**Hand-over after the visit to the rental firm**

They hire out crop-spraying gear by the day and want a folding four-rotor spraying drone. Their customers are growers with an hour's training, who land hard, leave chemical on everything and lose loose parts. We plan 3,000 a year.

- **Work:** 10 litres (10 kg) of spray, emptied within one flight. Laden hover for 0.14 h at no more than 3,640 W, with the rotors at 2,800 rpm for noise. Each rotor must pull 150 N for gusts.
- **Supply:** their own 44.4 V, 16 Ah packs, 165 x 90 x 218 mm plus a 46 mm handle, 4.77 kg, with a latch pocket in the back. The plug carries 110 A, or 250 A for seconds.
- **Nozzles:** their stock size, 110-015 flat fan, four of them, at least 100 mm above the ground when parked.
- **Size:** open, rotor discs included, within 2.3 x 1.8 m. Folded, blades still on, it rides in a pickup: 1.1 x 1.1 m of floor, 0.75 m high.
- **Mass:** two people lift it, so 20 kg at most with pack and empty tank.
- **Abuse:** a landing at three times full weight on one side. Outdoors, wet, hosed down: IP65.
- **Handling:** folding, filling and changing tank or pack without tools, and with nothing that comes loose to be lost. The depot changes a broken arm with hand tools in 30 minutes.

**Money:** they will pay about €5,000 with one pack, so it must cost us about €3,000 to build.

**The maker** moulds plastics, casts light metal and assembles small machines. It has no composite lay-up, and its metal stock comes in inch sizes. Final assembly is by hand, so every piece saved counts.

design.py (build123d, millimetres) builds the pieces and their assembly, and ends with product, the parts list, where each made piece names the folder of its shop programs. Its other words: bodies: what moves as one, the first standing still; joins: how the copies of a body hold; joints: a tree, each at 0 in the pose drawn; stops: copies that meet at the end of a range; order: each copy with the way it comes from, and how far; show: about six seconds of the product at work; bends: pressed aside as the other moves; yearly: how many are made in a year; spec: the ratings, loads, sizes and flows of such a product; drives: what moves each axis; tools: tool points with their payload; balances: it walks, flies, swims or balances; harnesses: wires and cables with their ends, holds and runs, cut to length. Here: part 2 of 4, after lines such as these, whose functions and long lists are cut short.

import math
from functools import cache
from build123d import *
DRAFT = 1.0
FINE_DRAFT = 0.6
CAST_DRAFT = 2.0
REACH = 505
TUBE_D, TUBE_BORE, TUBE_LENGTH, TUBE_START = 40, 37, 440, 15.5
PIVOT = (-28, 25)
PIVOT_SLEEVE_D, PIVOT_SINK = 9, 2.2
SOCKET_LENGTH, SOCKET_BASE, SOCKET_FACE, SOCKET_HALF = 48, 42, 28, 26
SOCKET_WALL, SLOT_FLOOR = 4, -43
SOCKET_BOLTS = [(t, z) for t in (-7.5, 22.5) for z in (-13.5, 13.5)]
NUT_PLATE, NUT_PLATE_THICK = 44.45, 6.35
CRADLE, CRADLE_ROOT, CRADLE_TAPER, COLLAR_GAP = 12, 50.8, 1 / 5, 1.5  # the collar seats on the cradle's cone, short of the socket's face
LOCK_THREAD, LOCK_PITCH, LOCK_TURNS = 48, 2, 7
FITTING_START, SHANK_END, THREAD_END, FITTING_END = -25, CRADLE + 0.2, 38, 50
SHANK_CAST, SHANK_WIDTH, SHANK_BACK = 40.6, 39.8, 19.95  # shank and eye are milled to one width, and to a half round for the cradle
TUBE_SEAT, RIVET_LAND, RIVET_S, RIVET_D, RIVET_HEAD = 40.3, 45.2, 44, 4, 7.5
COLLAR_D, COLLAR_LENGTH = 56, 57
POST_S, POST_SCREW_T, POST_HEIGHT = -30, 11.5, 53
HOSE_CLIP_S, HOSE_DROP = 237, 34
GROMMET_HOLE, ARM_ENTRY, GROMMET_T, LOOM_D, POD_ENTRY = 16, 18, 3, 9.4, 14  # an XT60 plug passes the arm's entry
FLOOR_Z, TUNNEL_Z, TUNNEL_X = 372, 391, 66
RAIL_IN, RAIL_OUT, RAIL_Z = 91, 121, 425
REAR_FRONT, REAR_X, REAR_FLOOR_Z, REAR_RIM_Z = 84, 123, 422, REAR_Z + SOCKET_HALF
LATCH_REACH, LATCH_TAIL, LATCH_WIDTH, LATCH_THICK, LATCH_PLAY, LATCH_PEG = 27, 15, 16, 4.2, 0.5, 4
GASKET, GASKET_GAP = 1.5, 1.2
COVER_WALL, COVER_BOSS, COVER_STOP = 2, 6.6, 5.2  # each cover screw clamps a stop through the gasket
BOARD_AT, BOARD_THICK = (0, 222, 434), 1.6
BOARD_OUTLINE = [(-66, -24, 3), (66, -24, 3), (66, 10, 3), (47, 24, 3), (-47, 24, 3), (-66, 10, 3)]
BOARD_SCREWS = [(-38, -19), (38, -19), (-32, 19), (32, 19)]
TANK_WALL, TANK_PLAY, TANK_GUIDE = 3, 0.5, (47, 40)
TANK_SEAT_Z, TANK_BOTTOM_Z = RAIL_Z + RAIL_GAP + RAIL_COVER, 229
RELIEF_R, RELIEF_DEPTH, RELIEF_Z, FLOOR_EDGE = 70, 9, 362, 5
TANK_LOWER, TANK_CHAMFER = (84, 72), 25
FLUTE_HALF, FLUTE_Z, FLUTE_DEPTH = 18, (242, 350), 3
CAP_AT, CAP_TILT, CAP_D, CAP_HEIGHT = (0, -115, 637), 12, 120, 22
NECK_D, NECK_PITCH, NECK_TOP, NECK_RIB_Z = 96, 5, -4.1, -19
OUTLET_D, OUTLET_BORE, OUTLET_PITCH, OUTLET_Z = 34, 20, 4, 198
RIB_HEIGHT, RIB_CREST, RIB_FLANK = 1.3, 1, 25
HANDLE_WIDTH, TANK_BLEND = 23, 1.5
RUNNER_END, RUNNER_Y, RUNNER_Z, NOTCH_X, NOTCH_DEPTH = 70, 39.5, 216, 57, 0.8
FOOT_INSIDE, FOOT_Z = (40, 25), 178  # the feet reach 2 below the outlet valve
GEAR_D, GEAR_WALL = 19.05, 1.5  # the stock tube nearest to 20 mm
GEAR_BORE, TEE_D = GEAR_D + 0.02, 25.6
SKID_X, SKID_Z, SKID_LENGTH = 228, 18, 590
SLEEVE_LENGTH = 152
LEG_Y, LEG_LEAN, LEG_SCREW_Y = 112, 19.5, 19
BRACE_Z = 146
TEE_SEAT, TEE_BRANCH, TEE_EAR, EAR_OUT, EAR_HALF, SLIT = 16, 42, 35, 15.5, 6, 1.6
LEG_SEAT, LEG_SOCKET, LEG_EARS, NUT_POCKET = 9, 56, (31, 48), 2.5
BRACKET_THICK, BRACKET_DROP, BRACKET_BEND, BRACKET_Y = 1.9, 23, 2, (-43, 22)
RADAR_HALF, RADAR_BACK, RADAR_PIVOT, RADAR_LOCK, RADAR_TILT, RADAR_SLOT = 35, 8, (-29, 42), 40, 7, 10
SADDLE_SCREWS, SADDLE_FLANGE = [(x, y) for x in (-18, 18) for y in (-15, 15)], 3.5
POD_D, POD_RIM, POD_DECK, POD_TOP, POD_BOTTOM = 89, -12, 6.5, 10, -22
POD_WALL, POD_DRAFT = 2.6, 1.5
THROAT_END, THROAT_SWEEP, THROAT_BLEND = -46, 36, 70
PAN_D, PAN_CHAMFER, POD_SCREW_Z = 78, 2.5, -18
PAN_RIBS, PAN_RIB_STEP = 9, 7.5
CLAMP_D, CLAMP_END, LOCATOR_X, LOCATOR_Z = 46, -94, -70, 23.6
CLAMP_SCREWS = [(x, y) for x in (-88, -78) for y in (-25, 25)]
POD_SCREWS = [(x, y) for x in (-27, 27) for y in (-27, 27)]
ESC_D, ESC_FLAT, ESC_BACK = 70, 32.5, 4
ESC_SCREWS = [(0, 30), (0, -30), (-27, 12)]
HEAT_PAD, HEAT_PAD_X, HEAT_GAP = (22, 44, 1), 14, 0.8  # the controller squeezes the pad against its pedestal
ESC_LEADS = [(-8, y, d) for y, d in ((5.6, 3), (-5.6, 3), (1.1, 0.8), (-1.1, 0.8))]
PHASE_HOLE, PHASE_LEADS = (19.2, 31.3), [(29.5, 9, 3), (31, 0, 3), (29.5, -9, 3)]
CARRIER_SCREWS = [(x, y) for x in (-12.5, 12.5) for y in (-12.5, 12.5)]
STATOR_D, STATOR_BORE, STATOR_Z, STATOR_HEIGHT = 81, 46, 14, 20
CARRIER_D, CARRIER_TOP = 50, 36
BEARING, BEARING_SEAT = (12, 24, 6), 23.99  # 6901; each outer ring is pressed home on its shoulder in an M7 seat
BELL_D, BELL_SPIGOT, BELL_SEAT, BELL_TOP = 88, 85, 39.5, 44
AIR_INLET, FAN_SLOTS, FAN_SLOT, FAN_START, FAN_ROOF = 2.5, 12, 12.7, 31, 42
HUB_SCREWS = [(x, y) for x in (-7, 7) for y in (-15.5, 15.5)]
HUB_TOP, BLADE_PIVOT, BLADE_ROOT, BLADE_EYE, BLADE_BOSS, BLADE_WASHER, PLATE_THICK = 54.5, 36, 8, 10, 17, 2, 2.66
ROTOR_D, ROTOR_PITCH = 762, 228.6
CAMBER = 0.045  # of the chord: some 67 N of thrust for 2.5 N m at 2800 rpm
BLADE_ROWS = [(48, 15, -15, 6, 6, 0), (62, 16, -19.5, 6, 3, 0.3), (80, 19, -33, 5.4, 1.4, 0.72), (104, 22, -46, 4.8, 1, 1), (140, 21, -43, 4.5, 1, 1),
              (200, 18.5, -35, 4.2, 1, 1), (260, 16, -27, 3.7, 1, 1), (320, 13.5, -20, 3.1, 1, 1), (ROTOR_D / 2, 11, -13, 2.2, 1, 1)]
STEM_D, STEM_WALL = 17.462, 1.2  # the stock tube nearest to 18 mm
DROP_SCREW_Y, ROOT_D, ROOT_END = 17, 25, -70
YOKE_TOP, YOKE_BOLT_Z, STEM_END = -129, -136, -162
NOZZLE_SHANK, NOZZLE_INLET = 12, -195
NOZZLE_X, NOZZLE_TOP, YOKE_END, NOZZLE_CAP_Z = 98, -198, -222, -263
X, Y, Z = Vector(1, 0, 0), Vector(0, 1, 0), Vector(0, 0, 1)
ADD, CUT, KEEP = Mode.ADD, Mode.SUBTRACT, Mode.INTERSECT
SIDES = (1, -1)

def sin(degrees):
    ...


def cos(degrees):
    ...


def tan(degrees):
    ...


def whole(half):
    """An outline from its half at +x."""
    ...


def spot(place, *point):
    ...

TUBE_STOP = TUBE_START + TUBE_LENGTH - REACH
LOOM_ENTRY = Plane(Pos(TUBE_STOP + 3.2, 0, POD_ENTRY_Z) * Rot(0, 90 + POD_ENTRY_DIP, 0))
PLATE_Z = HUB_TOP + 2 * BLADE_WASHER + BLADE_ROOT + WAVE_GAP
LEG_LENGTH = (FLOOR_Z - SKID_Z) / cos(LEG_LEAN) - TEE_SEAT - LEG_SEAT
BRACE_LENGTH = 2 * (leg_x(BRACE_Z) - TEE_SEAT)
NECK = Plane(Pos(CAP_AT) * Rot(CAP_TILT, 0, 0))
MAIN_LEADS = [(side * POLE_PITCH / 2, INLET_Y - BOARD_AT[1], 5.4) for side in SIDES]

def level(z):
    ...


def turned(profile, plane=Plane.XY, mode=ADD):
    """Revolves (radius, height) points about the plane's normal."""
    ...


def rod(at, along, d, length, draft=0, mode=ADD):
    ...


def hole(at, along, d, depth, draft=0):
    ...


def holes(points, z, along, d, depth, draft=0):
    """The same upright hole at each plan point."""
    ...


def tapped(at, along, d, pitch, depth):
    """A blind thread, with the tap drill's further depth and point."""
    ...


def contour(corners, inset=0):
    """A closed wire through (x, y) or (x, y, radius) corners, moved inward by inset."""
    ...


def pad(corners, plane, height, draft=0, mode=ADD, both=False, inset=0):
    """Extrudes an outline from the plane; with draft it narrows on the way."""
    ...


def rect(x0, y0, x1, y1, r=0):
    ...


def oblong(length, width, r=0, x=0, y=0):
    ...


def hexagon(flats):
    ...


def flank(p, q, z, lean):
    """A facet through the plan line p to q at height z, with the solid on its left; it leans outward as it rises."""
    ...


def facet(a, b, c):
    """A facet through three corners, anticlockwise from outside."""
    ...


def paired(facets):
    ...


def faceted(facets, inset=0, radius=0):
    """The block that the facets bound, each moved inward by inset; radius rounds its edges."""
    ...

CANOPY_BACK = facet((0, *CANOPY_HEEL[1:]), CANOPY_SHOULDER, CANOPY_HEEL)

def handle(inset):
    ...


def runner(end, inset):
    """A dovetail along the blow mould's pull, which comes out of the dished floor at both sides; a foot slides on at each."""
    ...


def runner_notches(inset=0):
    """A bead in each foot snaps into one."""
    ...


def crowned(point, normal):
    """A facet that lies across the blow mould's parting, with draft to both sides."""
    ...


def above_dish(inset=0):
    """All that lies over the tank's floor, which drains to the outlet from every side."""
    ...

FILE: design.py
def tank_column(inset):
    """An upright relief runs down its front; the flanks are gentle, so that the warm wall springs off the opening mould."""
    (a, b), c = TANK_LOWER, TANK_CHAMFER
    back, r = [(a, b - c, 8), (a - c, b - (a - c) * tan(DRAFT), 8), (0, b, 500)], RELIEF_R + inset
    with BuildPart() as relief:
        revolve(Plane.YZ * Face(contour([(0, 0), (r, 0), (r, RELIEF_Z + r, r - 10), (0, RELIEF_Z + r)])), Axis.Z)
    with BuildPart() as part:
        pad(whole([(x, -y, bend) for x, y, bend in reversed(back)] + back), level(OUTLET_Z), 470 - OUTLET_Z, inset=inset)
        add(Pos(0, RELIEF_DEPTH - b - RELIEF_R) * relief.part, mode=CUT)
        fillet([e for e in part.edges(Select.NEW) if e.center().Z > FLUTE_Z[0] and e.center().Y < 1 + inset - b], 8 - inset)
        add(above_dish(inset), mode=KEEP)
        walls = [e for face in part.faces() if abs(face.normal_at().Z) < 0.01 for e in face.edges()]
        fillet([e for e in walls if e.center().Z < FLUTE_Z[0]], FLOOR_EDGE - inset)
    return part.part


@cache
def tank_form(inset):
    hip, shoulder = (131, -62, 482), (70, -150, 562)
    slope = facet(hip, (125, 70, 492), (66, -35, 592))
    upper = [crowned(CANOPY_BACK[0] + CANOPY_BACK[1] * 1.5, -CANOPY_BACK[1]), crowned((RAIL_IN, 0, TANK_SEAT_Z), -Z), crowned((0, REAR_FRONT - 1.5, 0), Y),
             flank((132, -75), (126, 70), 450, 0), flank((126, 66), (106, 83), 450, 0), facet((113, 0, TANK_SEAT_Z), (111, 50, TANK_SEAT_Z), (129, 0, 446)),
             slope, facet((133, -82, 450), hip, shoulder), facet((0, -164, 577), shoulder, (0, -35, 604)), facet((0, -20, 602), (60, -20, 597), (0, 83, 586))]
    cheek = Plane(slope[0], Y - slope[1] * slope[1].Y, slope[1])
    with BuildPart() as dent:
        pad([(8, 20, 8), (190, 32, 8), (190, 170, 8), (70, 170, 8), (-38, 96, 8)], cheek.offset(-9 - inset), 30, -35, inset=-inset * tan(27.5))
        fillet(dent.faces().sort_by(Axis(cheek.origin, cheek.z_dir))[0].edges(), 4 + inset)
    with BuildPart() as neck:
        rod(NECK.from_local_coords((0, 0, NECK_TOP + inset)), -NECK.z_dir, NECK_D - 2 * inset, 66 + inset)
        split(bisect_by=Plane(upper[0][0] - upper[0][1] * (inset + 1), z_dir=upper[0][1]), keep=Keep.BOTTOM)
    with BuildPart() as outlet:
        r, edge = OUTLET_D / 2 - inset, 2 - inset / 2
        turned([(0, inset), (r - edge, inset), (r, inset + edge), (r, 28), (0, 28)], level(OUTLET_Z))
    with BuildPart() as sump:
        add(tank_column(inset))
        ledge = FLOOR_Z - LATCH_THICK - LATCH_PLAY
        for side in SIDES:
            for corners, depth, lean in ((rect(-FLUTE_HALF, FLUTE_Z[0], FLUTE_HALF, FLUTE_Z[1], 6), FLUTE_DEPTH, 45),
                                         (rect(-22, ledge, 22, ledge + 14, 3), 8, 2)):  # the latch's pocket
                pad(corners, Plane.YZ.offset(side * (TANK_LOWER[0] - depth - inset)), side * 12, -lean, CUT, inset=-inset * tan(45 - lean / 2))
        fillet([e for face in sump.faces().filter_by(Plane.YZ) for wire in face.inner_wires() for e in wire.edges()], TANK_BLEND)
    with BuildPart() as part:
        add(faceted(paired(upper), inset, 8 - inset))
        add(dent.part, mode=CUT)
        mirror(dent.part, Plane.YZ, mode=CUT)
        for lobe in (sump.part, handle(inset), neck.part, [outlet.part, runner(1, inset), runner(-1, inset)]):
            add(lobe)
            fillet(hollow_edges(part.part), TANK_BLEND + inset)
        add(runner_notches(inset), mode=CUT)
    return part.part


def hollow_edges(shape):
    """The edges at which two faces meet in an inside corner."""
    faces, found = {}, []
    for face in shape.faces():
        for edge in face.edges():
            faces.setdefault(edge, []).append(face)
    for edge, pair in faces.items():
        a, b = (face.normal_at(edge @ 0.5) for face in (pair[0], pair[-1]))
        if a.dot(b) < 0.9 and shape.is_inside(edge @ 0.5 + (a - b) * 0.2):
            found.append(edge)
    return found


def thread_rib(d, pitch, z, turns, play=0, height=RIB_HEIGHT):
    """A coarse right-hand rib on a neck of diameter d, rising from z; with play, the groove that it runs in; with a negative height, the rib in a bore."""
    r, crest, foot, lean = d / 2, RIB_CREST / 2 + play / 2, math.copysign(0.4, height), 0.2 * (height < 0)
    root = crest + abs(height + play + foot) * tan(RIB_FLANK)
    section = Plane.XZ * Face(contour([(r - foot, -root), (r + height + play + lean, -crest), (r + height + play, crest), (r - foot, root)]))
    half_turn = Solid.sweep(section, Edge.make_helix(pitch, pitch / 2, r), is_frenet=True)
    return [Pos(0, 0, z + k * pitch / 2) * Rot(0, 0, 180 * k) * half_turn for k in range(round(2 * turns))]


@cache
def tank_skin():
    with BuildPart() as part:
        add(tank_form(0))
        add([NECK * rib for rib in thread_rib(NECK_D, NECK_PITCH, NECK_RIB_Z, 1)])
        add(thread_rib(OUTLET_D, OUTLET_PITCH, OUTLET_Z + OUTLET_PITCH, 1.5))
    return part.part


@cache
def make_tank():
    with BuildPart() as part:
        add(tank_skin())
        add(tank_form(TANK_WALL), mode=CUT)
        hole((0, 0, OUTLET_Z), Z, OUTLET_BORE, TANK_WALL)
    return part.part


RIB_PLAY, CAP_BEAD, BEAD_DROP = 0.2, 0.95, 1.5
CAP_BORE = NECK_D + 2 * (RIB_HEIGHT + RIB_PLAY)
VENT_D, VENT_BOSS = 8, 8


@cache
def make_tank_cap():
    """Drawn from its top face down; the inner skirt screws on the neck, by a thread that is shallow enough to strip off its core."""
    r, bore, vent = CAP_D / 2, CAP_BORE / 2, VENT_D / 2
    with BuildPart() as part:
        turned([(vent - 0.05, 0), (r - 3, 0), (r - 0.4, -2.5), (r, -CAP_HEIGHT), (r - 3.4, -CAP_HEIGHT), (r - 3.8, -2.5), (bore + 2.6, -2.5), (bore + 2.3, -CAP_HEIGHT),
                (bore + 0.05, -CAP_HEIGHT), (bore - 0.15, -2.5), (vent + 2.2, -2.5), (vent + 2, -VENT_BOSS), (vent + 0.05, -VENT_BOSS)])
        for angle in range(18, 360, 36):
            hole(((r + 28.2) * cos(angle), (r + 28.2) * sin(angle), -CAP_HEIGHT), Z, 60, CAP_HEIGHT, -1.2)
        for angle in range(0, 360, 90):
            pad([(19, -7, 3), (42, -25, 4), (50, 0, 30), (42, 25, 4), (19, 7, 3)], Plane.XY.rotated((0, 0, angle + 45)), -0.6, 20, CUT)
        add(thread_rib(CAP_BORE, NECK_PITCH, NECK_RIB_Z - BEAD_DROP, 1.5, height=-CAP_BEAD))
    return part.part


@cache
def make_cap_seal():
    with BuildPart() as part:
        turned(rect(NECK_D / 2 - 6, 0, CAP_BORE / 2, 2))
    return part.part


STRAP_PIN, PIN_SEAT, RING_LOW, RING_HIGH = (-CAP_D / 2 - 3.5, -34), 2.7, -44, -30


@cache
def make_tether_ring():
    """Loose on the neck: it turns and rises with the cap, and the neck's thread keeps it on."""
    bore = NECK_D / 2 + 0.3
    with BuildPart() as part:
        turned([(bore + 0.15, RING_LOW), (bore + 3.5, RING_LOW), (bore + 3.3, RING_HIGH), (bore, RING_HIGH)])
        for side in SIDES:
            pad(oblong(4, 17, 1, side * 8.3, -NECK_D / 2 - 10), level(RING_LOW), RING_HIGH - RING_LOW, FINE_DRAFT)
        hole((-12, *STRAP_PIN), X, PIN_SEAT, 24)
    return part.part


@cache
def make_tether_strap():
    y, z = STRAP_PIN
    with BuildPart() as part:
        pad([(8, 0.3), (8, 3), (y - 3.5, 3, 8), (y - 3.5, z - 4, 2), (y + 3.5, z - 4, 2), (y + 3.5, z + 4), (y - 0.5, z + 7), (y - 0.5, 0.3, 5)], Plane.YZ, 6, FINE_DRAFT, both=True)
        turned([(0, -6), (1.5, -6), (1.42, 0), (1.5, 6), (0, 6)], Plane((0, y, z), z_dir=X), CUT)
        hole((0, 0, 0), Z, 9, 4)
    return part.part


def tank_foot(end):
    """A rubber shoe, flush with the tank's corner, that grips the +x end of a runner."""
    (a, b), (x, y), c = TANK_LOWER, FOOT_INSIDE, TANK_CHAMFER
    corner = lambda x, y: [(x, end * y), (a, end * y), (a, end * (b - c), 8), (a - c, end * (b - 1), 8), (x, end * (b - 1))]
    with BuildPart() as seat:
        add(above_dish())
        add(runner(end, 0.3))
        add(runner_notches(), mode=CUT)
    with BuildPart() as part:
        pad(corner(x, y), level(RUNNER_Z - 3), TANK_BOTTOM_Z - RUNNER_Z + 5, DRAFT)
        pad(corner(x, y), level(RUNNER_Z - 3), FOOT_Z - RUNNER_Z + 3, 2)
        pad(corner(0, 0), level(FOOT_Z), RUNNER_Z - 5 - FOOT_Z, 2, CUT, inset=6.5)
        add(seat.part, mode=CUT)
    return part.part


@cache
def make_tank_foot():
    return tank_foot(1)


@cache
def make_mirrored_tank_foot():
    return tank_foot(-1)


# Arm hinge: x is s, y is t

SOCKET_BASE_PLANE = Plane.YZ.offset(-SOCKET_LENGTH)


def arm_slot(cast=False):
    """The slot through which the arm swings into its cradle; as cast it has stock and draft."""
    r = TUBE_D / 2
    with BuildPart() as part:
        pad([(-r, -r, r), (60, -r), (60, r), (-r, r, r)], Plane.YZ.offset(CRADLE + 1), SLOT_FLOOR + 0.4 * cast - CRADLE - 1, DRAFT * cast, inset=0.25 * cast)
    return part.part


def cradle_r(s):
    return (CRADLE_ROOT - CRADLE_TAPER * s) / 2


@cache
def make_hinge_socket(cast=False):
    """A closed channel; its four screws are driven through the arm's slot."""
    taper = math.degrees(math.atan2(SOCKET_BASE - SOCKET_FACE, SOCKET_LENGTH))
    with BuildPart() as room:
        add(faceted([(Vector(0, side * SOCKET_FACE, 0), Vector(sin(taper), side * cos(taper), 0)) for side in SIDES]
                    + [(Vector(-30, 0, side * SOCKET_HALF), Vector(sin(1.4), 0, side * cos(1.4))) for side in SIDES] + [(X * -1.5, X), (X * -70, -X)], SOCKET_WALL, 1.5))
        hole((-SOCKET_LENGTH - 1, 0, 0), X, TUBE_D + 6, SOCKET_LENGTH, -1.4)
        pad(rect(-13.5, -30, 50, 30), SOCKET_BASE_PLANE, SOCKET_LENGTH, -1.4, CUT)
    with BuildPart() as part:
        pad([(-SOCKET_LENGTH, -SOCKET_BASE), (0, -SOCKET_FACE, 5), (0, SOCKET_FACE, 5), (-SOCKET_LENGTH, SOCKET_BASE)], Plane.XY, SOCKET_HALF, both=True)
        fillet([e for e in part.edges() if abs(e.center().Z) > 1 and e.center().X > 1 - SOCKET_LENGTH], 2)
        turned([(0, -2), (cradle_r(0) + 0.5, -2), (cradle_r(0) + 0.4, 0), (cradle_r(1), 1), (cradle_r(CRADLE), CRADLE), (0, CRADLE)], Plane.YZ)
        pad(rect(-SOCKET_BASE, -8.5, 2 - SOCKET_BASE, 8.5), SOCKET_BASE_PLANE, 1.4)  # the land for the gate
        add(room.part, mode=CUT)
        add(arm_slot(cast), mode=CUT)
        hole((-SOCKET_LENGTH, GROMMET_T, 0), X, ARM_ENTRY + 5, 6, CAST_DRAFT)
        if not cast:
            hole((*PIVOT, -SOCKET_HALF), Z, 6.1, 2 * SOCKET_HALF)
            for t, z in SOCKET_BOLTS:
                hole((-SOCKET_LENGTH, t, z), X, 5.3, SOCKET_LENGTH + SLOT_FLOOR)
            for side in SIDES:
                hole((*PIVOT, side * SOCKET_HALF), Z * -side, 16, PIVOT_SINK)
                for t in (-POST_SCREW_T, 0, POST_SCREW_T):
                    hole((POST_S, t, side * SOCKET_HALF), Z * -side, 3 if t else 6.1, 12)
    return part.part


NUT_PLATE_T, NUT_PLATE_WINDOW = (SOCKET_BOLTS[0][0] + SOCKET_BOLTS[-1][0]) / 2, ARM_ENTRY + 3


@cache
def make_nut_plate():
    """Lies behind a hinge seat, and spreads its screws' 18 kN over the nylon at 10 MPa. x is t."""
    with BuildPart() as part:
        pad(oblong(NUT_PLATE, NUT_PLATE, x=NUT_PLATE_T), Plane.XY, NUT_PLATE_THICK)
        hole((GROMMET_T, 0, 0), Z, NUT_PLATE_WINDOW, NUT_PLATE_THICK)
        for t, z in SOCKET_BOLTS:
            hole((t, z, 0), Z, 5, NUT_PLATE_THICK)
    return part.part


@cache
def make_arm_fitting(cast=False):
    shank = eye = SHANK_CAST / 2
    stock, half = 0.5 * cast, SHANK_WIDTH / 2
    bore, crest, land, lean = TUBE_SEAT / 2 - stock, LOCK_THREAD / 2 + stock, RIVET_LAND / 2 + stock, 0.9 * cast
    with BuildPart() as milled:
        pad(oblong(80, 80), Plane.YZ.offset(SHANK_END), -60)
        pad([(-SHANK_BACK, -half, half), (40, -half), (40, half), (-SHANK_BACK, half, half)], Plane.YZ.offset(SHANK_END), -60, mode=CUT)
    with BuildPart() as part:
        turned([(0, FITTING_START), (16.4, FITTING_START), (shank, FITTING_START + 0.6), (shank, SHANK_END), (crest - 1.3, CRADLE + 0.7), (crest, CRADLE + 1.8),
                (crest, THREAD_END - 1.4), (land, THREAD_END), (land, FITTING_END - 0.4), (land - 0.4, FITTING_END), (0, FITTING_END)], Plane.YZ)
        turned([(0, -eye), (8, -eye), (8.5, 0), (8, eye), (0, eye)], Plane((*PIVOT, 0)))
        pad([(-26, 18.5), (-20, 14), (8, 12), (8, 17), (-24, 26)], Plane.XY, 13, CAST_DRAFT, both=True)
        turned([(0, FITTING_START - 14), (16.9, FITTING_START - 14), (16.4, FITTING_START), (15.6, TUBE_START), (bore - lean, TUBE_START),
                (bore, FITTING_END - 0.6), (bore + 0.6, FITTING_END), (0, FITTING_END)], Plane.YZ, CUT)
        if cast:
            turned([(0, -eye), (3.9, -eye), (3.1, 0), (3.9, eye), (0, eye)], Plane((*PIVOT, 0)), CUT)
        else:
            add(milled.part, mode=CUT)
            hole((*PIVOT, -eye), Z, PIVOT_SLEEVE_D, 2 * eye)
            for side in SIDES:
                hole((RIVET_S, side * land, 0), Y * -side, RIVET_D + 0.1, 4)
                hole((RIVET_S, side * land, 0), Y * -side, RIVET_HEAD + 0.6, 3, 45)
    return part.part


def sleeve(d, bore, length, edge=0.3):
    with BuildPart() as part:
        turned([(bore / 2, 0), (d / 2 - edge, 0), (d / 2, edge), (d / 2, length - edge), (d / 2 - edge, length), (bore / 2, length)])
    return part.part


def tube(d, bore, length):
    with BuildPart() as part:
        with BuildSketch():
            Circle(d / 2)
            Circle(bore / 2, mode=CUT)
        extrude(amount=length)
    return part.part


PIVOT_SLEEVE = (PIVOT_SLEEVE_D - 0.06, 6.2, TUBE_D - 0.02)  # holds the socket's cheeks off the shank when the bolt is tight
BLADE_SLEEVE = (BLADE_EYE - 0.2, 5.1, PLATE_Z - HUB_TOP)  # the screw clamps it; the wave washer's 45 N leave 0.2 N m of friction
BEARING_SPACER = (15, BEARING[0] + 0.1, CARRIER_TOP - STATOR_Z - 2 * BEARING[2])


@cache
def make_pivot_sleeve():
    return sleeve(*PIVOT_SLEEVE)


@cache
def make_blade_sleeve():
    return sleeve(*BLADE_SLEEVE)


@cache
def make_bearing_spacer():
    return sleeve(*BEARING_SPACER)


COLLAR_SKIRT = [(cradle_r(CRADLE), CRADLE), (cradle_r(COLLAR_GAP + 0.5), COLLAR_GAP + 0.5), (cradle_r(COLLAR_GAP) + 0.4, COLLAR_GAP)]


@cache
def make_lock_collar(cast=False):
    """As it is screwed home on the arm fitting, its coned skirt wedges on the socket's cradle and draws the fitting into it."""
    r, thread, nose = COLLAR_D / 2, LOCK_THREAD / 2, FITTING_END + 2
    bore = [(thread - 2.4, nose), (thread - 1.4, CRADLE + 1), (cradle_r(CRADLE + 1) - 0.4, CRADLE + 1), (cradle_r(COLLAR_GAP) - 0.4, COLLAR_GAP)] if cast else \
           [(thread + 0.1, nose), (thread + 0.1, nose - 5), (thread, nose - 5), (thread, CRADLE + 1)] + COLLAR_SKIRT
    with BuildPart() as part:
        turned([(r, COLLAR_GAP), (r - 1.2, nose - 4), (r - 2, nose + 0.5), (r - 5, COLLAR_LENGTH), (TUBE_D / 2 + 0.3, COLLAR_LENGTH), (TUBE_D / 2 + 0.4, nose)] + bore)
        for angle in (group + step for group in range(0, 360, 90) for step in range(-24, 25, 12)):
            pad(rect(r - 2.4, -2.1, r + 0.7, 2.1), level(COLLAR_GAP).rotated((0, 0, angle + 45)), 41, DRAFT)
    return part.part


@cache
def make_hose_clip():
    """A slit band round the arm, with an eye for the hose under its screw."""
    r = TUBE_D / 2
    with BuildPart() as part:
        turned([(0, -5), (r + 1.9, -5), (r + 2, 0), (r + 1.9, 5), (0, 5)])
        pad(rect(-4.5, -HOSE_DROP, 4.5, -r), Plane.XY, 5, both=True)
        turned([(0, -5), (6.2, -5), (6.3, 0), (6.2, 5), (0, 5)], Plane((0, -HOSE_DROP, 0)))
        for y, bore in ((0, r), (-HOSE_DROP, 4)):
            turned([(0, -5), (bore + 0.06, -5), (bore, 0), (bore + 0.06, 5), (0, 5)], Plane((0, y, 0)), CUT)
        pad(rect(-SLIT / 2, -HOSE_DROP, SLIT / 2, 0), Plane.XY, 5, -DRAFT, CUT, both=True)
        hole((-5, -r - 5.5, 0), X, 3.4, 10)
    return part.part


# Rotor pod


def clamp_lugs(start, height):
    (x0, y), _, (x1, _), _ = CLAMP_SCREWS
    pad(rect(x0 - 4.5, y - 4.5, x1 + 4.5, 4.5 - y, 4.5), level(start), height, CAST_DRAFT)


def teardrop(d, throat=None):
    """The pod's plan: a circle whose flanks run in toward the arm, and end square or go on through the throat's corners."""
    r = d / 2
    half = [(r, r, r), (-r * tan(THROAT_SWEEP / 2), r, r), *(throat or [(THROAT_END, flank_y(d, THROAT_END), 6)])]
    return half + [(x, -y, *rest) for x, y, *rest in reversed(half)]


def flank_y(d, x):
    return d / 2 / cos(THROAT_SWEEP) + x * tan(THROAT_SWEEP)


POD_OUTLINE = teardrop(POD_D, [(THROAT_END + 2, flank_y(POD_D, THROAT_END + 2), THROAT_BLEND), (LOCATOR_X - 2, 19)])
POD_SEAL = teardrop(POD_D + 2 * POD_RIM * tan(POD_DRAFT))
CLAMP_GAP, CLAMP_LUG = 1, 5


@cache
def make_motor_mount(cast=False):
    """The drum that carries the motor and houses its controller; its throat blends into the lower half of the tube clamp."""
    r, clamp, wall = POD_D / 2, CLAMP_D / 2, THROAT_END - 0.3
    with BuildPart() as cradle:
        rod((CLAMP_END - 2, 0, 0), X, CLAMP_D, 55)
        pad([(CLAMP_END, 0), (CLAMP_END + 0.8, -clamp - 1), (wall - 0.7, -clamp - 1), (wall, 0), (wall - 0.7, clamp + 1), (TUBE_STOP + 1.1, clamp + 1), (TUBE_STOP + 0.4, 0)], Plane.XZ, 30, both=True, mode=KEEP)
        with BuildPart(mode=CUT):  # the clamp cap laps over the wall that closes the tube
            turned(rect(TUBE_D / 2 - 0.2, TUBE_STOP - 1, clamp + 1, 6 - r), Plane.YZ)
            split(bisect_by=Plane.XY)
        clamp_lugs(0, -7)
        rod((LOCATOR_X, 0, -LOCATOR_Z), Z, 9, 3, -5)
    with BuildPart() as room:
        pad(POD_SEAL, level(POD_RIM), POD_DECK - POD_RIM - 1.2, CAST_DRAFT, inset=POD_WALL)
        pad(POD_SEAL, level(POD_DECK - 1.2), 1.2, 45, inset=POD_WALL + (POD_DECK - POD_RIM - 1.2) * tan(CAST_DRAFT))
        for x, y in POD_SCREWS:
            pad(rect(-3.4, -3.4, 12, 3.4, 3.3), Plane((x, y, POD_RIM), (x, y, 0), Z), 30, -CAST_DRAFT, CUT)
        for x, y in ESC_SCREWS:
            hole((x, y, ESC_BACK), Z, 6.5, 4, -5)
        pad(oblong(*HEAT_PAD[:2], 4, HEAT_PAD_X), level(ESC_BACK + HEAT_GAP), 3, -10, CUT)
        for x, y in CARRIER_SCREWS:
            rod((x, y, POD_DECK), -Z, 9.4, 3, -5)
    with BuildPart() as part:
        pad(POD_OUTLINE, Plane.XY, POD_TOP, POD_DRAFT)
        split(bisect_by=Plane((wall - 0.4, 0, 0), z_dir=(cos(POD_DRAFT), 0, -sin(POD_DRAFT))))
        pad(POD_OUTLINE, Plane.XY, POD_RIM, POD_DRAFT)
        turned([(CARRIER_D / 2 + 2.4, POD_TOP), (CARRIER_D / 2 + 2.2, POD_TOP + 1.2), (CARRIER_D / 2 + 0.4, POD_TOP + 1.2), (CARRIER_D / 2 + 0.15, POD_TOP)])
        add(cradle.part)
        with BuildPart(mode=CUT):
            rod((CLAMP_END - 2, 0, 0), X, TUBE_D + 0.04, 55)
            split(bisect_by=Plane((TUBE_STOP, 0, -TUBE_D / 2), z_dir=(-cos(1), 0, sin(1))))
            split(bisect_by=Plane.XY, keep=Keep.BOTTOM)
        pad(rect(r - 1, -4.5, r + 0.1, 4.5), Plane.XY, -2.8)  # the land for the gate
        add(room.part, mode=CUT)
        holes(CARRIER_SCREWS, POD_DECK, Z, 9, 2.3, 45)
        holes(CARRIER_SCREWS, POD_DECK + 2, Z, 4.6, 2, 3)
        if not cast:
            hole(LOOM_ENTRY.offset(-7).origin, LOOM_ENTRY.z_dir, POD_ENTRY, 14)
            hole((LOCATOR_X, 0, -LOCATOR_Z), Z, 4, 5)
            for x, y in CLAMP_SCREWS:
                hole((x, y, 0), -Z, 3, 7)
            for x, y in POD_SCREWS:
                tapped((x, y, POD_RIM), Z, 3, 0.5, 7)
            for points, d in ((ESC_SCREWS, 3), ([PHASE_HOLE], 8)):
                holes(points, ESC_BACK, Z, d, 9)
    return part.part


@cache
def make_clamp_cap(cast=False):
    """Its shoulders carry on the blend of the pod's throat."""
    with BuildPart() as part:
        rod((CLAMP_END, 0, 0), X, CLAMP_D, 50)
        pad(POD_OUTLINE, Plane.XY, POD_TOP, POD_DRAFT)
        pad(rect(CLAMP_END, -30, THROAT_END - 0.9, 30), level(CLAMP_GAP), 30, POD_DRAFT, KEEP)
        clamp_lugs(CLAMP_GAP, CLAMP_LUG - CLAMP_GAP)
        pad(rect(CLAMP_END + 6, -8, TUBE_STOP - 6, 8, 2), level(18), LOCATOR_Z - 18, 5)
        hole((CLAMP_END - 1, 0, 0), X, TUBE_D + 0.04, 52)
        if not cast:
            hole((LOCATOR_X, 0, LOCATOR_Z), -Z, 4, 5)
        for x, y in CLAMP_SCREWS:
            hole((x, y, CLAMP_GAP), Z, 3.9, CLAMP_LUG - CLAMP_GAP, 3)
            hole((x, y, CLAMP_LUG), Z, 6.2, 10, -3)
    return part.part


LENS, LENS_X, LAMP_LEAD_X = (22, 17, 6), -31.5, -35
PAN_TOP = POD_RIM - GASKET_GAP


def pan(inset):
    """The step under the pod; its keel runs on into the clamp's underside."""
    knee, outline = POD_BOTTOM + PAN_CHAMFER + inset / 2, teardrop(PAN_D)
    with BuildPart() as part:
        pad(outline, level(knee), PAN_TOP - knee, -3, inset=inset + 1.2)
        pad(outline, level(knee), POD_BOTTOM + inset - knee, 35, inset=inset + 1.2)
    return part.part


@cache
def make_pod_cover():
    floor = POD_BOTTOM + COVER_WALL
    with BuildPart() as fin:
        pad([(PAN_D / 2 - 2, PAN_TOP - 1), (POD_D / 2 - 1.6, PAN_TOP - 1), (POD_D / 2 - 2.6, PAN_TOP - 4), (PAN_D / 2 - 2, POD_BOTTOM + PAN_CHAMFER)], Plane.XZ, 2, both=True)
        pad(rect(0, -1.1, POD_D, 1.1), level(PAN_TOP), POD_BOTTOM - PAN_TOP, CAST_DRAFT, KEEP)
    with BuildPart() as part:
        pad(POD_SEAL, level(PAN_TOP), -COVER_WALL / 2)
        pad(POD_SEAL, level(PAN_TOP - COVER_WALL / 2), -COVER_WALL / 2, 45)
        add(pan(0))
        add([Rot(0, 0, side * 90 + (k - PAN_RIBS // 2) * PAN_RIB_STEP) * fin.part for side in SIDES for k in range(PAN_RIBS)])
        add(pan(COVER_WALL), mode=CUT)
        for x, y in POD_SCREWS:
            rod((x, y, PAN_TOP), -Z, 9.6, PAN_TOP - POD_SCREW_Z, DRAFT)
            rod((x, y, PAN_TOP), Z, 6.4, GASKET_GAP, 5)
        with BuildPart():  # the screws' bosses stand on the floor
            for x, y in POD_SCREWS:
                rod((x, y, PAN_TOP), -Z, 10.4, PAN_TOP - floor + 1, -DRAFT)
            add(pan(COVER_WALL / 4), mode=KEEP)
        for x, y in POD_SCREWS:
            turned([(0, -5), (3.6, -5), (3.5, 0), (3.4, 0), (1.7, 1.7), (1.7, 7), (0, 7)], Plane((x, y, POD_SCREW_Z)), CUT)
        for side in SIDES:
            rod((0, side * DROP_SCREW_Y, floor), Z, 8.4, 7, DRAFT)
            hole((0, side * DROP_SCREW_Y, POD_BOTTOM), Z, 4, 7.4)
        hole((LAMP_LEAD_X, 0, POD_BOTTOM), Z, 4, COVER_WALL)
    return part.part


@cache
def make_pod_gasket():
    with BuildPart() as part:
        pad(POD_SEAL, Plane.XY, GASKET)
        pad(POD_SEAL, Plane.XY, GASKET, mode=CUT, inset=POD_WALL)
    return part.part


@cache
def make_lamp_lens():
    length, width, height = LENS
    with BuildPart() as part:
        pad(oblong(length, width, 8, LENS_X), Plane.XY, -height, 20)
        pad(oblong(length, width, 8, LENS_X), Plane.XY, 1.5 - height, 20, CUT, inset=1.8)
    return part.part


@cache
def make_stator_carrier():
    """Both bores are seats for 6901 bearings; the lower one's shoulder takes the thrust, and the upper one's the rotor's weight."""
    seat, r = BEARING_SEAT / 2, STATOR_BORE / 2 - 0.02
    low, high = STATOR_Z + BEARING[2], CARRIER_TOP - BEARING[2]
    with BuildPart() as part:
        turned([(seat + 0.4, POD_TOP), (CARRIER_D / 2 - 0.4, POD_TOP), (CARRIER_D / 2, POD_TOP + 0.4), (CARRIER_D / 2, STATOR_Z), (r, STATOR_Z), (r, CARRIER_TOP - 0.6), (r - 0.6, CARRIER_TOP),
                (seat + 0.4, CARRIER_TOP), (seat, CARRIER_TOP - 0.4), (seat, high), (seat - 1.5, high), (seat - 1.5, low), (seat, low), (seat, POD_TOP + 0.4)])
        for x, y in CARRIER_SCREWS:
            tapped((x, y, POD_TOP), Z, 4, 0.7, 10)
    return part.part


BELL_HUB = [(7.8, CARRIER_TOP), (7.8, CARRIER_TOP + 1), (BELL_SPIGOT / 2 - 0.42, CARRIER_TOP + 1), (BELL_SPIGOT / 2 - 0.02, CARRIER_TOP + 1.4), (BELL_SPIGOT / 2 - 0.02, BELL_SEAT)]
BELL_CROWN = [(BELL_D / 2 - 3, BELL_TOP), (BELL_D / 2, BELL_TOP - 1), (BELL_D / 2, BELL_SEAT)]


@cache
def make_bell_cap():
    """The slots in its underside are a fan: it draws air in under the magnet ring, up between the windings, and out at the rim."""
    with BuildPart() as part:
        turned([(BEARING[0] / 2, BELL_TOP), (BEARING[0] / 2, CARRIER_TOP)] + BELL_HUB + BELL_CROWN[::-1])
        for k in range(FAN_SLOTS):
            pad(rect(FAN_START - FAN_SLOT / 2, -FAN_SLOT / 2, BELL_D, FAN_SLOT / 2, FAN_SLOT / 2), level(FAN_ROOF).rotated((0, 0, 360 * k / FAN_SLOTS)), CARRIER_TOP - FAN_ROOF, mode=CUT)
        hole((0, 0, BELL_TOP), -Z, BEARING[0] + 1, 1, 45)
        for x, y in HUB_SCREWS:
            hole((x, y, BELL_TOP), -Z, 4, 8)
    return part.part

SHAFT_END, SHAFT_HEAD, CLIP_GROOVE = POD_TOP + 1, (15, 2), (11.5, 1.1)  # the groove of DIN 471 for a 12 mm shaft
SHAFT_JOURNAL, SHAFT_SEAT = BEARING[0] + 0.01, BEARING[0] + 0.04


@cache
def make_motor_shaft():
    r, seat, groove = SHAFT_JOURNAL / 2, SHAFT_SEAT / 2, STATOR_Z - CLIP_GROOVE[1] + 0.1
    with BuildPart() as part:
        turned([(0, SHAFT_END), (r - 0.4, SHAFT_END), (r, SHAFT_END + 0.4), (r, groove), (CLIP_GROOVE[0] / 2, groove), (CLIP_GROOVE[0] / 2, groove + CLIP_GROOVE[1]), (r, groove + CLIP_GROOVE[1]),
                (r, CARRIER_TOP), (seat, CARRIER_TOP + 0.5), (seat, BELL_TOP), (SHAFT_HEAD[0] / 2, BELL_TOP), (SHAFT_HEAD[0] / 2, BELL_TOP + SHAFT_HEAD[1]), (0, BELL_TOP + SHAFT_HEAD[1])])
    return part.part


BLADE_STOP = BLADE_PIVOT - BLADE_ROWS[0][1] - 0.6


@cache
def make_blade_hub(cast=False):
    """Piloted on the shaft's head; the block between the blades stops them when they are folded."""
    with BuildPart() as part:
        pad(oblong(2 * BLADE_PIVOT + 20, 20, 9), level(BELL_TOP), HUB_TOP - BELL_TOP, CAST_DRAFT)
        pad(oblong(2 * BLADE_STOP, 18, 2), level(HUB_TOP), PLATE_Z - HUB_TOP - 0.4, CAST_DRAFT)
        rod((0, 0, BELL_TOP), Z, 44, 4, 3)
        hole((0, 0, BELL_TOP), Z, SHAFT_HEAD[0] + 0.4, 3, 3)
        hole((0, 0, BELL_TOP), Z, 13, 19.5, 3)
        for side in SIDES:
            pad(oblong(9, 13, 2.5, side * 14.5), level(BELL_TOP), 19.5, 3, CUT)
            pad(oblong(8, 13, 2.5, side * 25.5), level(BELL_TOP), 7, 3, CUT)
            hole((side * BLADE_PIVOT, 0, BELL_TOP), Z, *((3.8, HUB_TOP - BELL_TOP, 2.5) if cast else (5, HUB_TOP - BELL_TOP)))
        for x, y in HUB_SCREWS:
            hole((x, y, BELL_TOP), Z, 4.9, 4, 3)
    return part.part


PLATE_OUTLINE = oblong(2 * BLADE_PIVOT + 20, 20, 10)
PLATE_WINDOWS = [oblong(18, 10, 3, side * 18) for side in SIDES]
PLATE_HOLES = [(-BLADE_PIVOT, 5.2), (0, 8), (BLADE_PIVOT, 5.2)]


@cache
def make_hub_plate():
    with BuildPart() as part:
        pad(PLATE_OUTLINE, Plane.XY, PLATE_THICK)
        for window in PLATE_WINDOWS:
            pad(window, Plane.XY, PLATE_THICK, mode=CUT)
        for x, d in PLATE_HOLES:
            hole((x, 0, 0), Z, d, PLATE_THICK)
    return part.part


def blade_row(r):
    """The blade's row at any radius, on curves through the given rows that never overshoot them."""
    rates = [[(v - u) / (b[0] - a[0]) for u, v in zip(a, b)] for a, b in zip(BLADE_ROWS, BLADE_ROWS[1:])]
    slopes = [rates[0], *([2 * p * q / (p + q) if p * q > 0 else 0 for p, q in zip(a, b)] for a, b in zip(rates, rates[1:])), rates[-1]]
    k = max(i for i, row in enumerate(BLADE_ROWS[:-1]) if row[0] <= r)
    h = BLADE_ROWS[k + 1][0] - BLADE_ROWS[k][0]
    t = (r - BLADE_ROWS[k][0]) / h
    return [(1 + 2 * t) * (1 - t) ** 2 * a + t * (1 - t) ** 2 * h * p + t * t * (3 - 2 * t) * b + t * t * (t - 1) * h * q for a, b, p, q in zip(BLADE_ROWS[k], BLADE_ROWS[k + 1], slopes[k], slopes[k + 1])]


def aerofoil(r, hand):
    """Upper and lower points of the section at radius r, from the leading edge back."""
    _, lead, trail, thick, land, share = blade_row(r)
    slope, skins = share * ROTOR_PITCH / (2 * math.pi * r), ([], [])
    for u in (0, 0.03, 0.1, 0.22, 0.38, 0.55, 0.72, 0.87, 1):
        y, swell = lead + (trail - lead) * u, (thick - land) * 2.6 * math.sqrt(u) * (1 - u)
        z = y * slope + share * CAMBER * (lead - trail) * 4 * u * (1 - u)
        skins[0].append(Vector(r - BLADE_PIVOT, hand * y, z + land / 2 + 0.85 * swell))
        skins[1].append(Vector(r - BLADE_PIVOT, hand * y, z - land / 2 - 0.15 * swell))
    return skins


BLADE_STATIONS = [BLADE_ROWS[0][0] + (ROTOR_D / 2 - BLADE_ROWS[0][0]) * (k / 22) ** 1.4 for k in range(23)]


def blade(hand):
    sections = []
    for r in BLADE_STATIONS:
        upper, lower = aerofoil(r, hand)
        skins = [Edge.make_spline(points, parameters=list(range(len(points)))) for points in (upper, lower)]
        sections.append(Wire([skins[0], Edge.make_line(upper[-1], lower[-1]), skins[1], Edge.make_line(lower[0], upper[0])]))
    neck, half = BLADE_ROWS[0][0] - BLADE_PIVOT, BLADE_ROWS[0][1]
    with BuildPart() as part:
        add(Solid.make_loft(sections))
        pad([(-half, -half, half), (neck, -half), (neck, half), (-half, half, half)], Plane.XY, BLADE_ROWS[0][3] / 2, both=True)
        for side in SIDES:
            rod((0, 0, 0), Z * side, BLADE_BOSS, BLADE_ROOT / 2, DRAFT)
        hole((0, 0, -BLADE_ROOT / 2), Z, BLADE_EYE, BLADE_ROOT)
    return part.part


@cache
def make_blade_ccw():
    return blade(1)


@cache
def make_blade_cw():
    return blade(-1)


ESC_OUTLINE = [(x * cos(a) - y * sin(a), x * sin(a) + y * cos(a), 3) for a in range(0, 360, 90)
               for x, y in ((ESC_D / 2, ESC_D / 2 - ESC_FLAT / cos(45)), (ESC_D / 2, ESC_FLAT / cos(45) - ESC_D / 2))]


def board(outline, screws, leads):
    with BuildPart() as part:
        pad(outline, Plane.XY, BOARD_THICK)
        for x, y in screws:
            hole((x, y, 0), Z, 3.2, BOARD_THICK)
        for x, y, d in leads:
            hole((x, y, 0), Z, d, BOARD_THICK)
    return part.part


@cache
def make_speed_controller():
    """Fitted with its parts downward."""
    return board(ESC_OUTLINE, [(x, -y) for x, y in ESC_SCREWS], ESC_LEADS + PHASE_LEADS)


@cache
def make_distribution_board():
    return board(BOARD_OUTLINE, BOARD_SCREWS, MAIN_LEADS)


# Nozzle drop

ROOT_FLANGE, ROOT_GRIP, STEM_BOLT_Z, STEM_BOLT_SEAT = 6, 24, -58, 12.2
DROP_TEE = (0, 19.9, -163)
TEE_LUG, TEE_PILOT = (0, 16.6, -174), (2.3, 6.8)


@cache
def make_drop_root():
    """Its hollow neck, between the flange and the stem's socket, lets the drop give way to a knock."""
    with BuildPart() as part:
        pad(oblong(28, 2 * DROP_SCREW_Y + 11, 7), level(POD_BOTTOM), -ROOT_FLANGE, 3)
        rod((0, 0, POD_BOTTOM - ROOT_FLANGE), -Z, ROOT_D, POD_BOTTOM - ROOT_FLANGE - ROOT_END, FINE_DRAFT)
        hole((0, 0, ROOT_END), Z, STEM_D, ROOT_GRIP, FINE_DRAFT)
        hole((0, 0, POD_BOTTOM), -Z, 14, POD_BOTTOM - ROOT_END - ROOT_GRIP - 3, DRAFT)
        for side in SIDES:
            hole((0, side * DROP_SCREW_Y, POD_BOTTOM), -Z, 3.4, ROOT_FLANGE)
        hole((-15, 0, STEM_BOLT_Z), X, 3.2, 30)
    return part.part


YOKE_UNDERSIDE = [(0, -182), (14, -182), (26, -186.5), (28, -191), (34, -193.5), (37, -191), (NOZZLE_X - 10, -211)]


@cache
def make_yoke(threaded=True):
    """Two ribbed channels, open downward, from the stem's socket to the nozzles' eyes."""
    with BuildPart() as arms:
        pad(oblong(2 * NOZZLE_X, 17.6), level(YOKE_END), 70, FINE_DRAFT)
        pad(whole(YOKE_UNDERSIDE[1:] + [(NOZZLE_X, -211), (NOZZLE_X, NOZZLE_TOP - 0.5), (NOZZLE_X - 6, NOZZLE_TOP - 0.5), (18, -165, 10)]), Plane.XZ, 12, both=True, mode=KEEP)
    with BuildPart() as pockets:
        for x in (21, 40.6, 60.2, 79.7):
            for side in SIDES:
                pad(oblong(18, 12.8, 2, side * x), level(YOKE_END), 70, FINE_DRAFT)
        pad(whole([(NOZZLE_X, YOKE_END), (NOZZLE_X - 6, NOZZLE_TOP - 3.7), (18, -168.2)]), Plane.XZ, 12, both=True, mode=KEEP)
        fillet([e for face in pockets.faces() if abs(face.normal_at().Z) < 0.1 for e in face.edges() if e.center().Z > YOKE_END + 1 and abs((e % 0.5).Z) < 0.9], 1)
    with BuildPart() as part:
        add(arms.part)
        rod((0, 0, YOKE_UNDERSIDE[0][1]), Z, 24.6, YOKE_TOP - YOKE_UNDERSIDE[0][1], FINE_DRAFT)
        for side in SIDES:
            rod((side * NOZZLE_X, 0, YOKE_END), Z, 18.4, NOZZLE_TOP - YOKE_END, FINE_DRAFT)
            hole((side * NOZZLE_X, 0, YOKE_END), Z, *((NOZZLE_SHANK, 30) if threaded else (NOZZLE_SHANK - 1.7, 30, FINE_DRAFT)))
        pad(oblong(8, 25.3, 1), level(YOKE_TOP), YOKE_UNDERSIDE[0][1] - YOKE_TOP, -FINE_DRAFT)
        pad(rect(-3.1, 10, 3.1, TEE_LUG[1] + 0.04, 1), level(YOKE_UNDERSIDE[0][1]), 12.5, FINE_DRAFT)
        add(pockets.part, mode=CUT)
        hole((0, 0, STEM_END), Z, STEM_D + 0.2, YOKE_TOP - STEM_END, -FINE_DRAFT)
        hole((0, 0, YOKE_UNDERSIDE[0][1]), Z, 18, STEM_END - YOKE_UNDERSIDE[0][1] - 3, DRAFT)
        hole((0, -15, YOKE_BOLT_Z), Y, 3.2, 30)
        hole(TEE_LUG, -Y, *TEE_PILOT)
    return part.part


STEM_LENGTH = ROOT_END + ROOT_GRIP - STEM_END


@cache
def make_drop_stem():
    with BuildPart() as part:
        add(tube(STEM_D, STEM_D - 2 * STEM_WALL, STEM_LENGTH))
        hole((0, -15, YOKE_BOLT_Z - STEM_END), Y, 3.2, 30)
        hole((-15, 0, STEM_BOLT_Z - STEM_END), X, 3.2, 30)
    return part.part


# Landing gear


BRACE_UP_LEG = (BRACE_Z - SKID_Z) / cos(LEG_LEAN)
SKID_TUBE = SKID_LENGTH - 10
LEG_PINS, SKID_PINS = [BRACE_UP_LEG - TEE_SEAT], [SKID_TUBE / 2 - LEG_Y, SKID_TUBE / 2 + LEG_Y]


def gear_tube(length, pins):
    with BuildPart() as part:
        add(tube(GEAR_D, GEAR_D - 2 * GEAR_WALL, length))
        for z in pins:
            hole((0, -GEAR_D, z), Y, 3.2, 2 * GEAR_D)
    return part.part


@cache
def make_leg():
    return gear_tube(LEG_LENGTH, LEG_PINS)


@cache
def make_skid():
    return gear_tube(SKID_TUBE, SKID_PINS)


@cache
def make_brace():
    return gear_tube(BRACE_LENGTH, [BRACE_LENGTH / 2])


SLEEVE_BORE = 18


@cache
def make_skid_sleeve():
    return tube(2 * SKID_Z, SLEEVE_BORE, SLEEVE_LENGTH)


def branch_plane(lean):
    return Plane((0, 0, 0), (cos(lean), 0, -sin(lean)), (sin(lean), 0, cos(lean)))


def ear_face(plane, out, along, side=1):
    return Plane(plane.from_local_coords((out, 0, along)), plane.x_dir * out, Y * side)


def clamp_ear(face, nut):
    """A lug across a clamp's slit; a pocket traps its M3 nut."""
    pad([(-8, -5), (5, -5, 5), (5, 5, 5), (-8, 5)], face, EAR_HALF, 2, both=True)
    hole(face.origin - face.z_dir * EAR_HALF, face.z_dir, 3.4, 2 * EAR_HALF)
    if nut:
        pad(hexagon(5.7), face.offset(EAR_HALF), -NUT_POCKET, mode=CUT)


def tee_half(run, lean, side, nuts):
    """One shell of a tee: two screws at the branch and one through the run draw the pair shut."""
    branch, end = branch_plane(lean), TEE_D / 2 * tan(DRAFT)
    with BuildPart() as part:
        for plane, start, stop, d in ((Plane.YZ, -run, run, TEE_D), (branch, 0, TEE_BRANCH, TEE_D - 1)):
            turned([(0, start), (d / 2, start + 3 * end), (d / 2, stop - 3 * end), (0, stop)], plane)
        rod((0, 0, 0), Y * side, 9.4, TEE_D / 2 + 0.2, 2)
        for out, nut in zip(SIDES, nuts):
            clamp_ear(ear_face(branch, out * EAR_OUT, TEE_EAR, side), nut)
        hole((-run, 0, 0), X, GEAR_BORE, 2 * run)
        turned([(0, 0), (8, 0), (8, TEE_SEAT), (GEAR_BORE / 2, TEE_SEAT), (GEAR_BORE / 2, TEE_BRANCH), (0, TEE_BRANCH)], branch, CUT)
        hole((0, 0, 0), Y * side, 3.4, TEE_D)
        split(bisect_by=Plane(Y * side * SLIT / 2, z_dir=Y * side))
    return part.part


@cache
def make_skid_tee_half():
    return tee_half(18, 0, 1, (True, False))


@cache
def make_brace_tee_nut_half():
    return tee_half(22, LEG_LEAN, 1, (True, True))


@cache
def make_brace_tee_screw_half():
    return tee_half(22, LEG_LEAN, -1, (False, False))


LEG_PLANE = branch_plane(180 - LEG_LEAN)
LEG_FLANGE = 4


def leg_slit():
    with BuildPart() as part:
        pad(rect(-24, -SLIT / 2, 0, SLIT / 2), LEG_PLANE.offset(20), LEG_SOCKET, -FINE_DRAFT)
    return part.part


@cache
def make_leg_socket(drilled=True):
    bore = GEAR_BORE / 2 - (0 if drilled else 0.15)
    with BuildPart() as flange:
        pad([(-13.9, 0), (-12, -LEG_SCREW_Y - 7, 6), (12, -LEG_SCREW_Y - 7, 6), (18.5, 0, 6), (12, LEG_SCREW_Y + 7, 6), (-12, LEG_SCREW_Y + 7, 6)], Plane.XY, -LEG_FLANGE - 1)
        pad(whole([(0, -LEG_FLANGE - 0.17), (32, 0.17 - LEG_FLANGE), (32, 1)]), Plane.YZ, 30, both=True, mode=KEEP)
    with BuildPart() as part:
        rod(LEG_PLANE.z_dir * -6, LEG_PLANE.z_dir, TEE_D, LEG_SOCKET + 6)
        split(bisect_by=Plane.XY, keep=Keep.BOTTOM)
        add(flange.part)
        for along in LEG_EARS:
            clamp_ear(ear_face(LEG_PLANE, -EAR_OUT, along), True)
        turned([(0, -6), (7.8, -6), (8, LEG_SEAT - 0.9), (bore - (0 if drilled else 0.5), LEG_SEAT), (bore, LEG_SOCKET - 0.6), (bore + 0.6, LEG_SOCKET), (0, LEG_SOCKET)], LEG_PLANE, CUT)
        add(leg_slit(), mode=CUT)
        for side in SIDES if drilled else ():
            hole((0, side * LEG_SCREW_Y, 0), -Z, 5.5, LEG_FLANGE + 1)
    return part.part


RADAR_AIM = Pos(0, *RADAR_PIVOT) * Rot(-RADAR_TILT, 0, 0)
CHEEK_X, CHEEK_FOOT, HEIGHT_RADAR_TOP = RADAR_HALF + 0.05, BRACKET_BEND - BRACKET_DROP, -BRACKET_DROP - BRACKET_THICK
CHEEK = [(BRACKET_Y[1], CHEEK_FOOT), (13, 10, 12), (-7, 20, 14), (-16, 58, 11), (-38, 58, 11), (BRACKET_Y[0], 8, 20), (BRACKET_Y[0], CHEEK_FOOT)]
CHEEK_HOLES = [(0, 0, GEAR_D + 0.95), (*RADAR_PIVOT, 3.4)]
CHEEK_SLOT = [(*tuple(spot(RADAR_AIM, 0, y, z))[1:], r) for y, z, r in oblong(RADAR_SLOT, 3.4, 1.7, y=-RADAR_LOCK)]


@cache
def make_radar_bracket():
    """A channel, drawn about the brace's axis: the obstacle radar hangs between its cheeks, and is aimed in their slots."""
    out, bend = CHEEK_X + BRACKET_THICK, BRACKET_BEND + BRACKET_THICK
    with BuildPart() as part:
        pad([(out, CHEEK_FOOT), (out, HEIGHT_RADAR_TOP, bend), (-out, HEIGHT_RADAR_TOP, bend), (-out, CHEEK_FOOT), (-CHEEK_X, CHEEK_FOOT), (-CHEEK_X, -BRACKET_DROP, BRACKET_BEND),
             (CHEEK_X, -BRACKET_DROP, BRACKET_BEND), (CHEEK_X, CHEEK_FOOT)], Plane.XZ.offset(-BRACKET_Y[1]), BRACKET_Y[1] - BRACKET_Y[0])
        for side in SIDES:
            inside = Plane.YZ.offset(side * CHEEK_X)
            pad(CHEEK, inside, side * BRACKET_THICK)
            pad(CHEEK_SLOT, inside, side * BRACKET_THICK, mode=CUT)
        for y, z, d in CHEEK_HOLES:
            hole((-out, y, z), X, d, 2 * out)
        holes(SADDLE_SCREWS, HEIGHT_RADAR_TOP, Z, 3.4, BRACKET_THICK)
    return part.part


SADDLE_TOP = SLIT / 2 + SADDLE_FLANGE


def brace_clamp(side, boss):
    """One half of the clamp that holds a radar bracket on its brace; the screws' bosses end this far from the brace's axis."""
    face, r = level(side * SLIT / 2), GEAR_D / 2 + 2.6
    with BuildPart() as part:
        rod((-23, 0, 0), X, 2 * r, 46)
        pad(oblong(47, 40, 5), face, side * SADDLE_FLANGE, 3)
        pad(oblong(46, 60), face, side * 20, DRAFT, KEEP)
        for x, y in SADDLE_SCREWS:
            rod((x, y, side * SLIT / 2), Z * side, 9, boss - SLIT / 2, FINE_DRAFT)
        hole((-25, 0, 0), X, GEAR_D, 50)
        holes(SADDLE_SCREWS, side * boss, Z * -side, 3.4, boss, -FINE_DRAFT)
    return part.part


@cache
def make_radar_saddle():
    """A peg in the brace keeps the radars' aim."""
    with BuildPart() as part:
        add(brace_clamp(1, SADDLE_TOP))
        rod((0, 0, GEAR_D / 2 + 0.2), -Z, 3.16, 2.8, DRAFT)
    return part.part


@cache
def make_radar_seat():
    """Stands on four posts on the bracket's floor."""
    return brace_clamp(-1, BRACKET_DROP)


# Bought parts

BUTTON_HEADS = {3: (5.7, 1.65, 2), 4: (7.6, 2.2, 2.5), 5: (9.5, 2.75, 3), 6: (10.5, 3.3, 4)}  # ISO 7380: across, high, key
CAP_HEADS = {3: (5.5, 3, 2.5), 4: (7, 4, 3), 5: (8.5, 5, 4)}  # ISO 4762


@cache
def button_screw(d, length):
    head, high, key = BUTTON_HEADS[d]
    with BuildPart() as part:
        turned([(0, -length), (d / 2, -length), (d / 2, 0), (head / 2, 0), (head / 2, 0.2 * high), (0.4 * head, 0.65 * high), (0.24 * head, high), (0, high)])
        pad(hexagon(key), level(high), -0.7 * high, mode=CUT)
    return part.part


@cache
def cap_screw(d, length):
    head, high, key = CAP_HEADS[d]
    with BuildPart() as part:
        turned([(0, -length), (d / 2, -length), (d / 2, 0), (head / 2, 0), (head / 2, high), (0, high)])
        pad(hexagon(key), level(high), -0.6 * high, mode=CUT)
    return part.part


@cache
def countersunk_screw(d, length):
    with BuildPart() as part:
        turned([(0, -length), (d / 2, -length), (d / 2, -0.62 * d), (1.12 * d, 0), (0, 0)])
        pad(hexagon(d / 2 + 0.5), Plane.XY, -0.4 * d, mode=CUT)
    return part.part


@cache
def nut(d, flats, high, collar=0):
    with BuildPart() as part:
        pad(hexagon(flats), Plane.XY, high)
        rod((0, 0, 0), Z, flats - 0.6, high + collar)
        hole((0, 0, 0), Z, d, high + collar)
    return part.part


@cache
def bush(d, bore, start, end):
    """An insert, washer or bearing ring."""
    with BuildPart() as part:
        turned([(bore / 2, start), (d / 2, start), (d / 2, end), (bore / 2, end)])
    return part.part


@cache
def shaft_clip():
    """DIN 471: pliers in its two eyes spread it over the shaft's end."""
    with BuildPart() as part:
        rod((-0.4, 0, 0), Z, 14.3, 1)
        pad(rect(4, -3.6, 8.8, 3.6, 1.5), Plane.XY, 1)
        hole((0, 0, 0), Z, CLIP_GROOVE[0], 1)
        pad(rect(0, -0.4, 10, 0.4), Plane.XY, 1, mode=CUT)
        for side in SIDES:
            hole((7.2, side * 2, 0), Z, 1.7, 1)
    return part.part


@cache
def set_screw(d, length):
    with BuildPart() as part:
        turned([(0, -length), (0.38 * d, -length), (d / 2, 0.12 * d - length), (d / 2, 0), (0, 0)])
        pad(hexagon(d / 2), Plane.XY, -d / 2, mode=CUT)
    return part.part


RIVET_TOP = RIVET_LAND / 2 - 0.3


@cache
def blind_rivet():
    """As set."""
    r, grip = RIVET_D / 2, RIVET_TOP - TUBE_BORE / 2 + 0.2
    with BuildPart() as part:
        turned([(0, 0), (RIVET_HEAD / 2, 0), (r, r - RIVET_HEAD / 2), (r, -grip), (r + 0.7, -grip), (r + 0.7, -grip - 1), (r - 0.4, -grip - 2.2), (0, -grip - 2.2)])
    return part.part


@cache
def arm_tube():
    """The rivets' holes are square to those of the pod's locating screws, which sets the rotor's axis upright."""
    with BuildPart() as part:
        add(bush(TUBE_D, TUBE_BORE, 0, TUBE_LENGTH))
        hole((0, -TUBE_D, RIVET_S - TUBE_START), Y, RIVET_D + 0.1, 2 * TUBE_D)
        hole((-TUBE_D, 0, REACH + LOCATOR_X - TUBE_START), X, 4.1, 2 * TUBE_D)
    return part.part


@cache
def stator():
    """8120 stator: 36 wound teeth."""
    with BuildPart() as tooth:
        pad(rect(25, -1.3, STATOR_D / 2 - 1, 1.3), level(STATOR_Z), STATOR_HEIGHT)
        pad(rect(STATOR_D / 2 - 1.3, -2.7, STATOR_D / 2 - 0.1, 2.7), level(STATOR_Z), STATOR_HEIGHT)
        pad([(28, -2.1), (38.6, -2.9), (38.6, 2.9), (28, 2.1)], level(STATOR_Z - 2), STATOR_HEIGHT + 4)
    with BuildPart() as part:
        add(bush(54, STATOR_BORE, STATOR_Z, STATOR_Z + STATOR_HEIGHT))
        with PolarLocations(0, 36):
            add(tooth.part)
    return part.part


@cache
def magnet_ring():
    """The rotor's steel ring with its 40 magnets."""
    with BuildPart() as part:
        add(bush(BELL_D, BELL_SPIGOT, POD_TOP + AIR_INLET, BELL_SEAT))
        with Locations((0, 0, STATOR_Z + STATOR_HEIGHT / 2)), PolarLocations(STATOR_D / 2 + 1.5, 40):
            Box(2, 5.4, STATOR_HEIGHT)
    return part.part


@cache
def case(length, width, height, r=4):
    """A module's or pad's outside."""
    with BuildPart() as part:
        pad(oblong(length, width, r), Plane.XY, height)
        chamfer(part.faces().sort_by(Axis.Z)[-1].edges(), min(1, height / 10))
    return part.part


ANTENNA_SEAT, JACK = 10, 4.5
# Each module's case, and the sockets in its lid: x, y, pins (0: coaxial)
CASES = {
    "Flight controller": ((72.6, 48, 22.8), {"motor 1": (28, 16, 2), "satellite": (17, 16, 4), "pump": (6, 16, 2), "flow": (-5, 16, 3), "bus": (-16, 16, 3), "motor 2": (-28, 16, 2),
                                             "lamp": (-12, 0, 3), "motor 3": (28, -16, 2), "radio": (12, -16, 3), "supply": (-12, -16, 5), "motor 4": (-28, -16, 2)}),
    "Power module": ((53.4, 34.4, 14.5), {"5 V": (0, 0, 5), "hub": (-17, 0, 2), "camera": (17, 0, 2)}),
    "Radio receiver": ((46, 32, 13), {"supply": (-14, 4, 2), "control": (2, 4, 3), "camera": (0, -8, 4)}),
    "Satellite receiver": ((62, 62, 14.3, 31), {"data": (-12, -6, 4), "antenna 1": (14, 0, 0), "antenna 2": (-8, 12, 0)}),
    "CAN hub": ((50, 30, 12), {"supply": (-15, -8, 2), "bus": (10, -8, 3), "front": (-16, 6, 4), "height": (-4, 6, 4), "rear": (8, 6, 4)}),
    "Status lamp": ((24, 24, 8), {"in": (0, 0, 3)}),
}
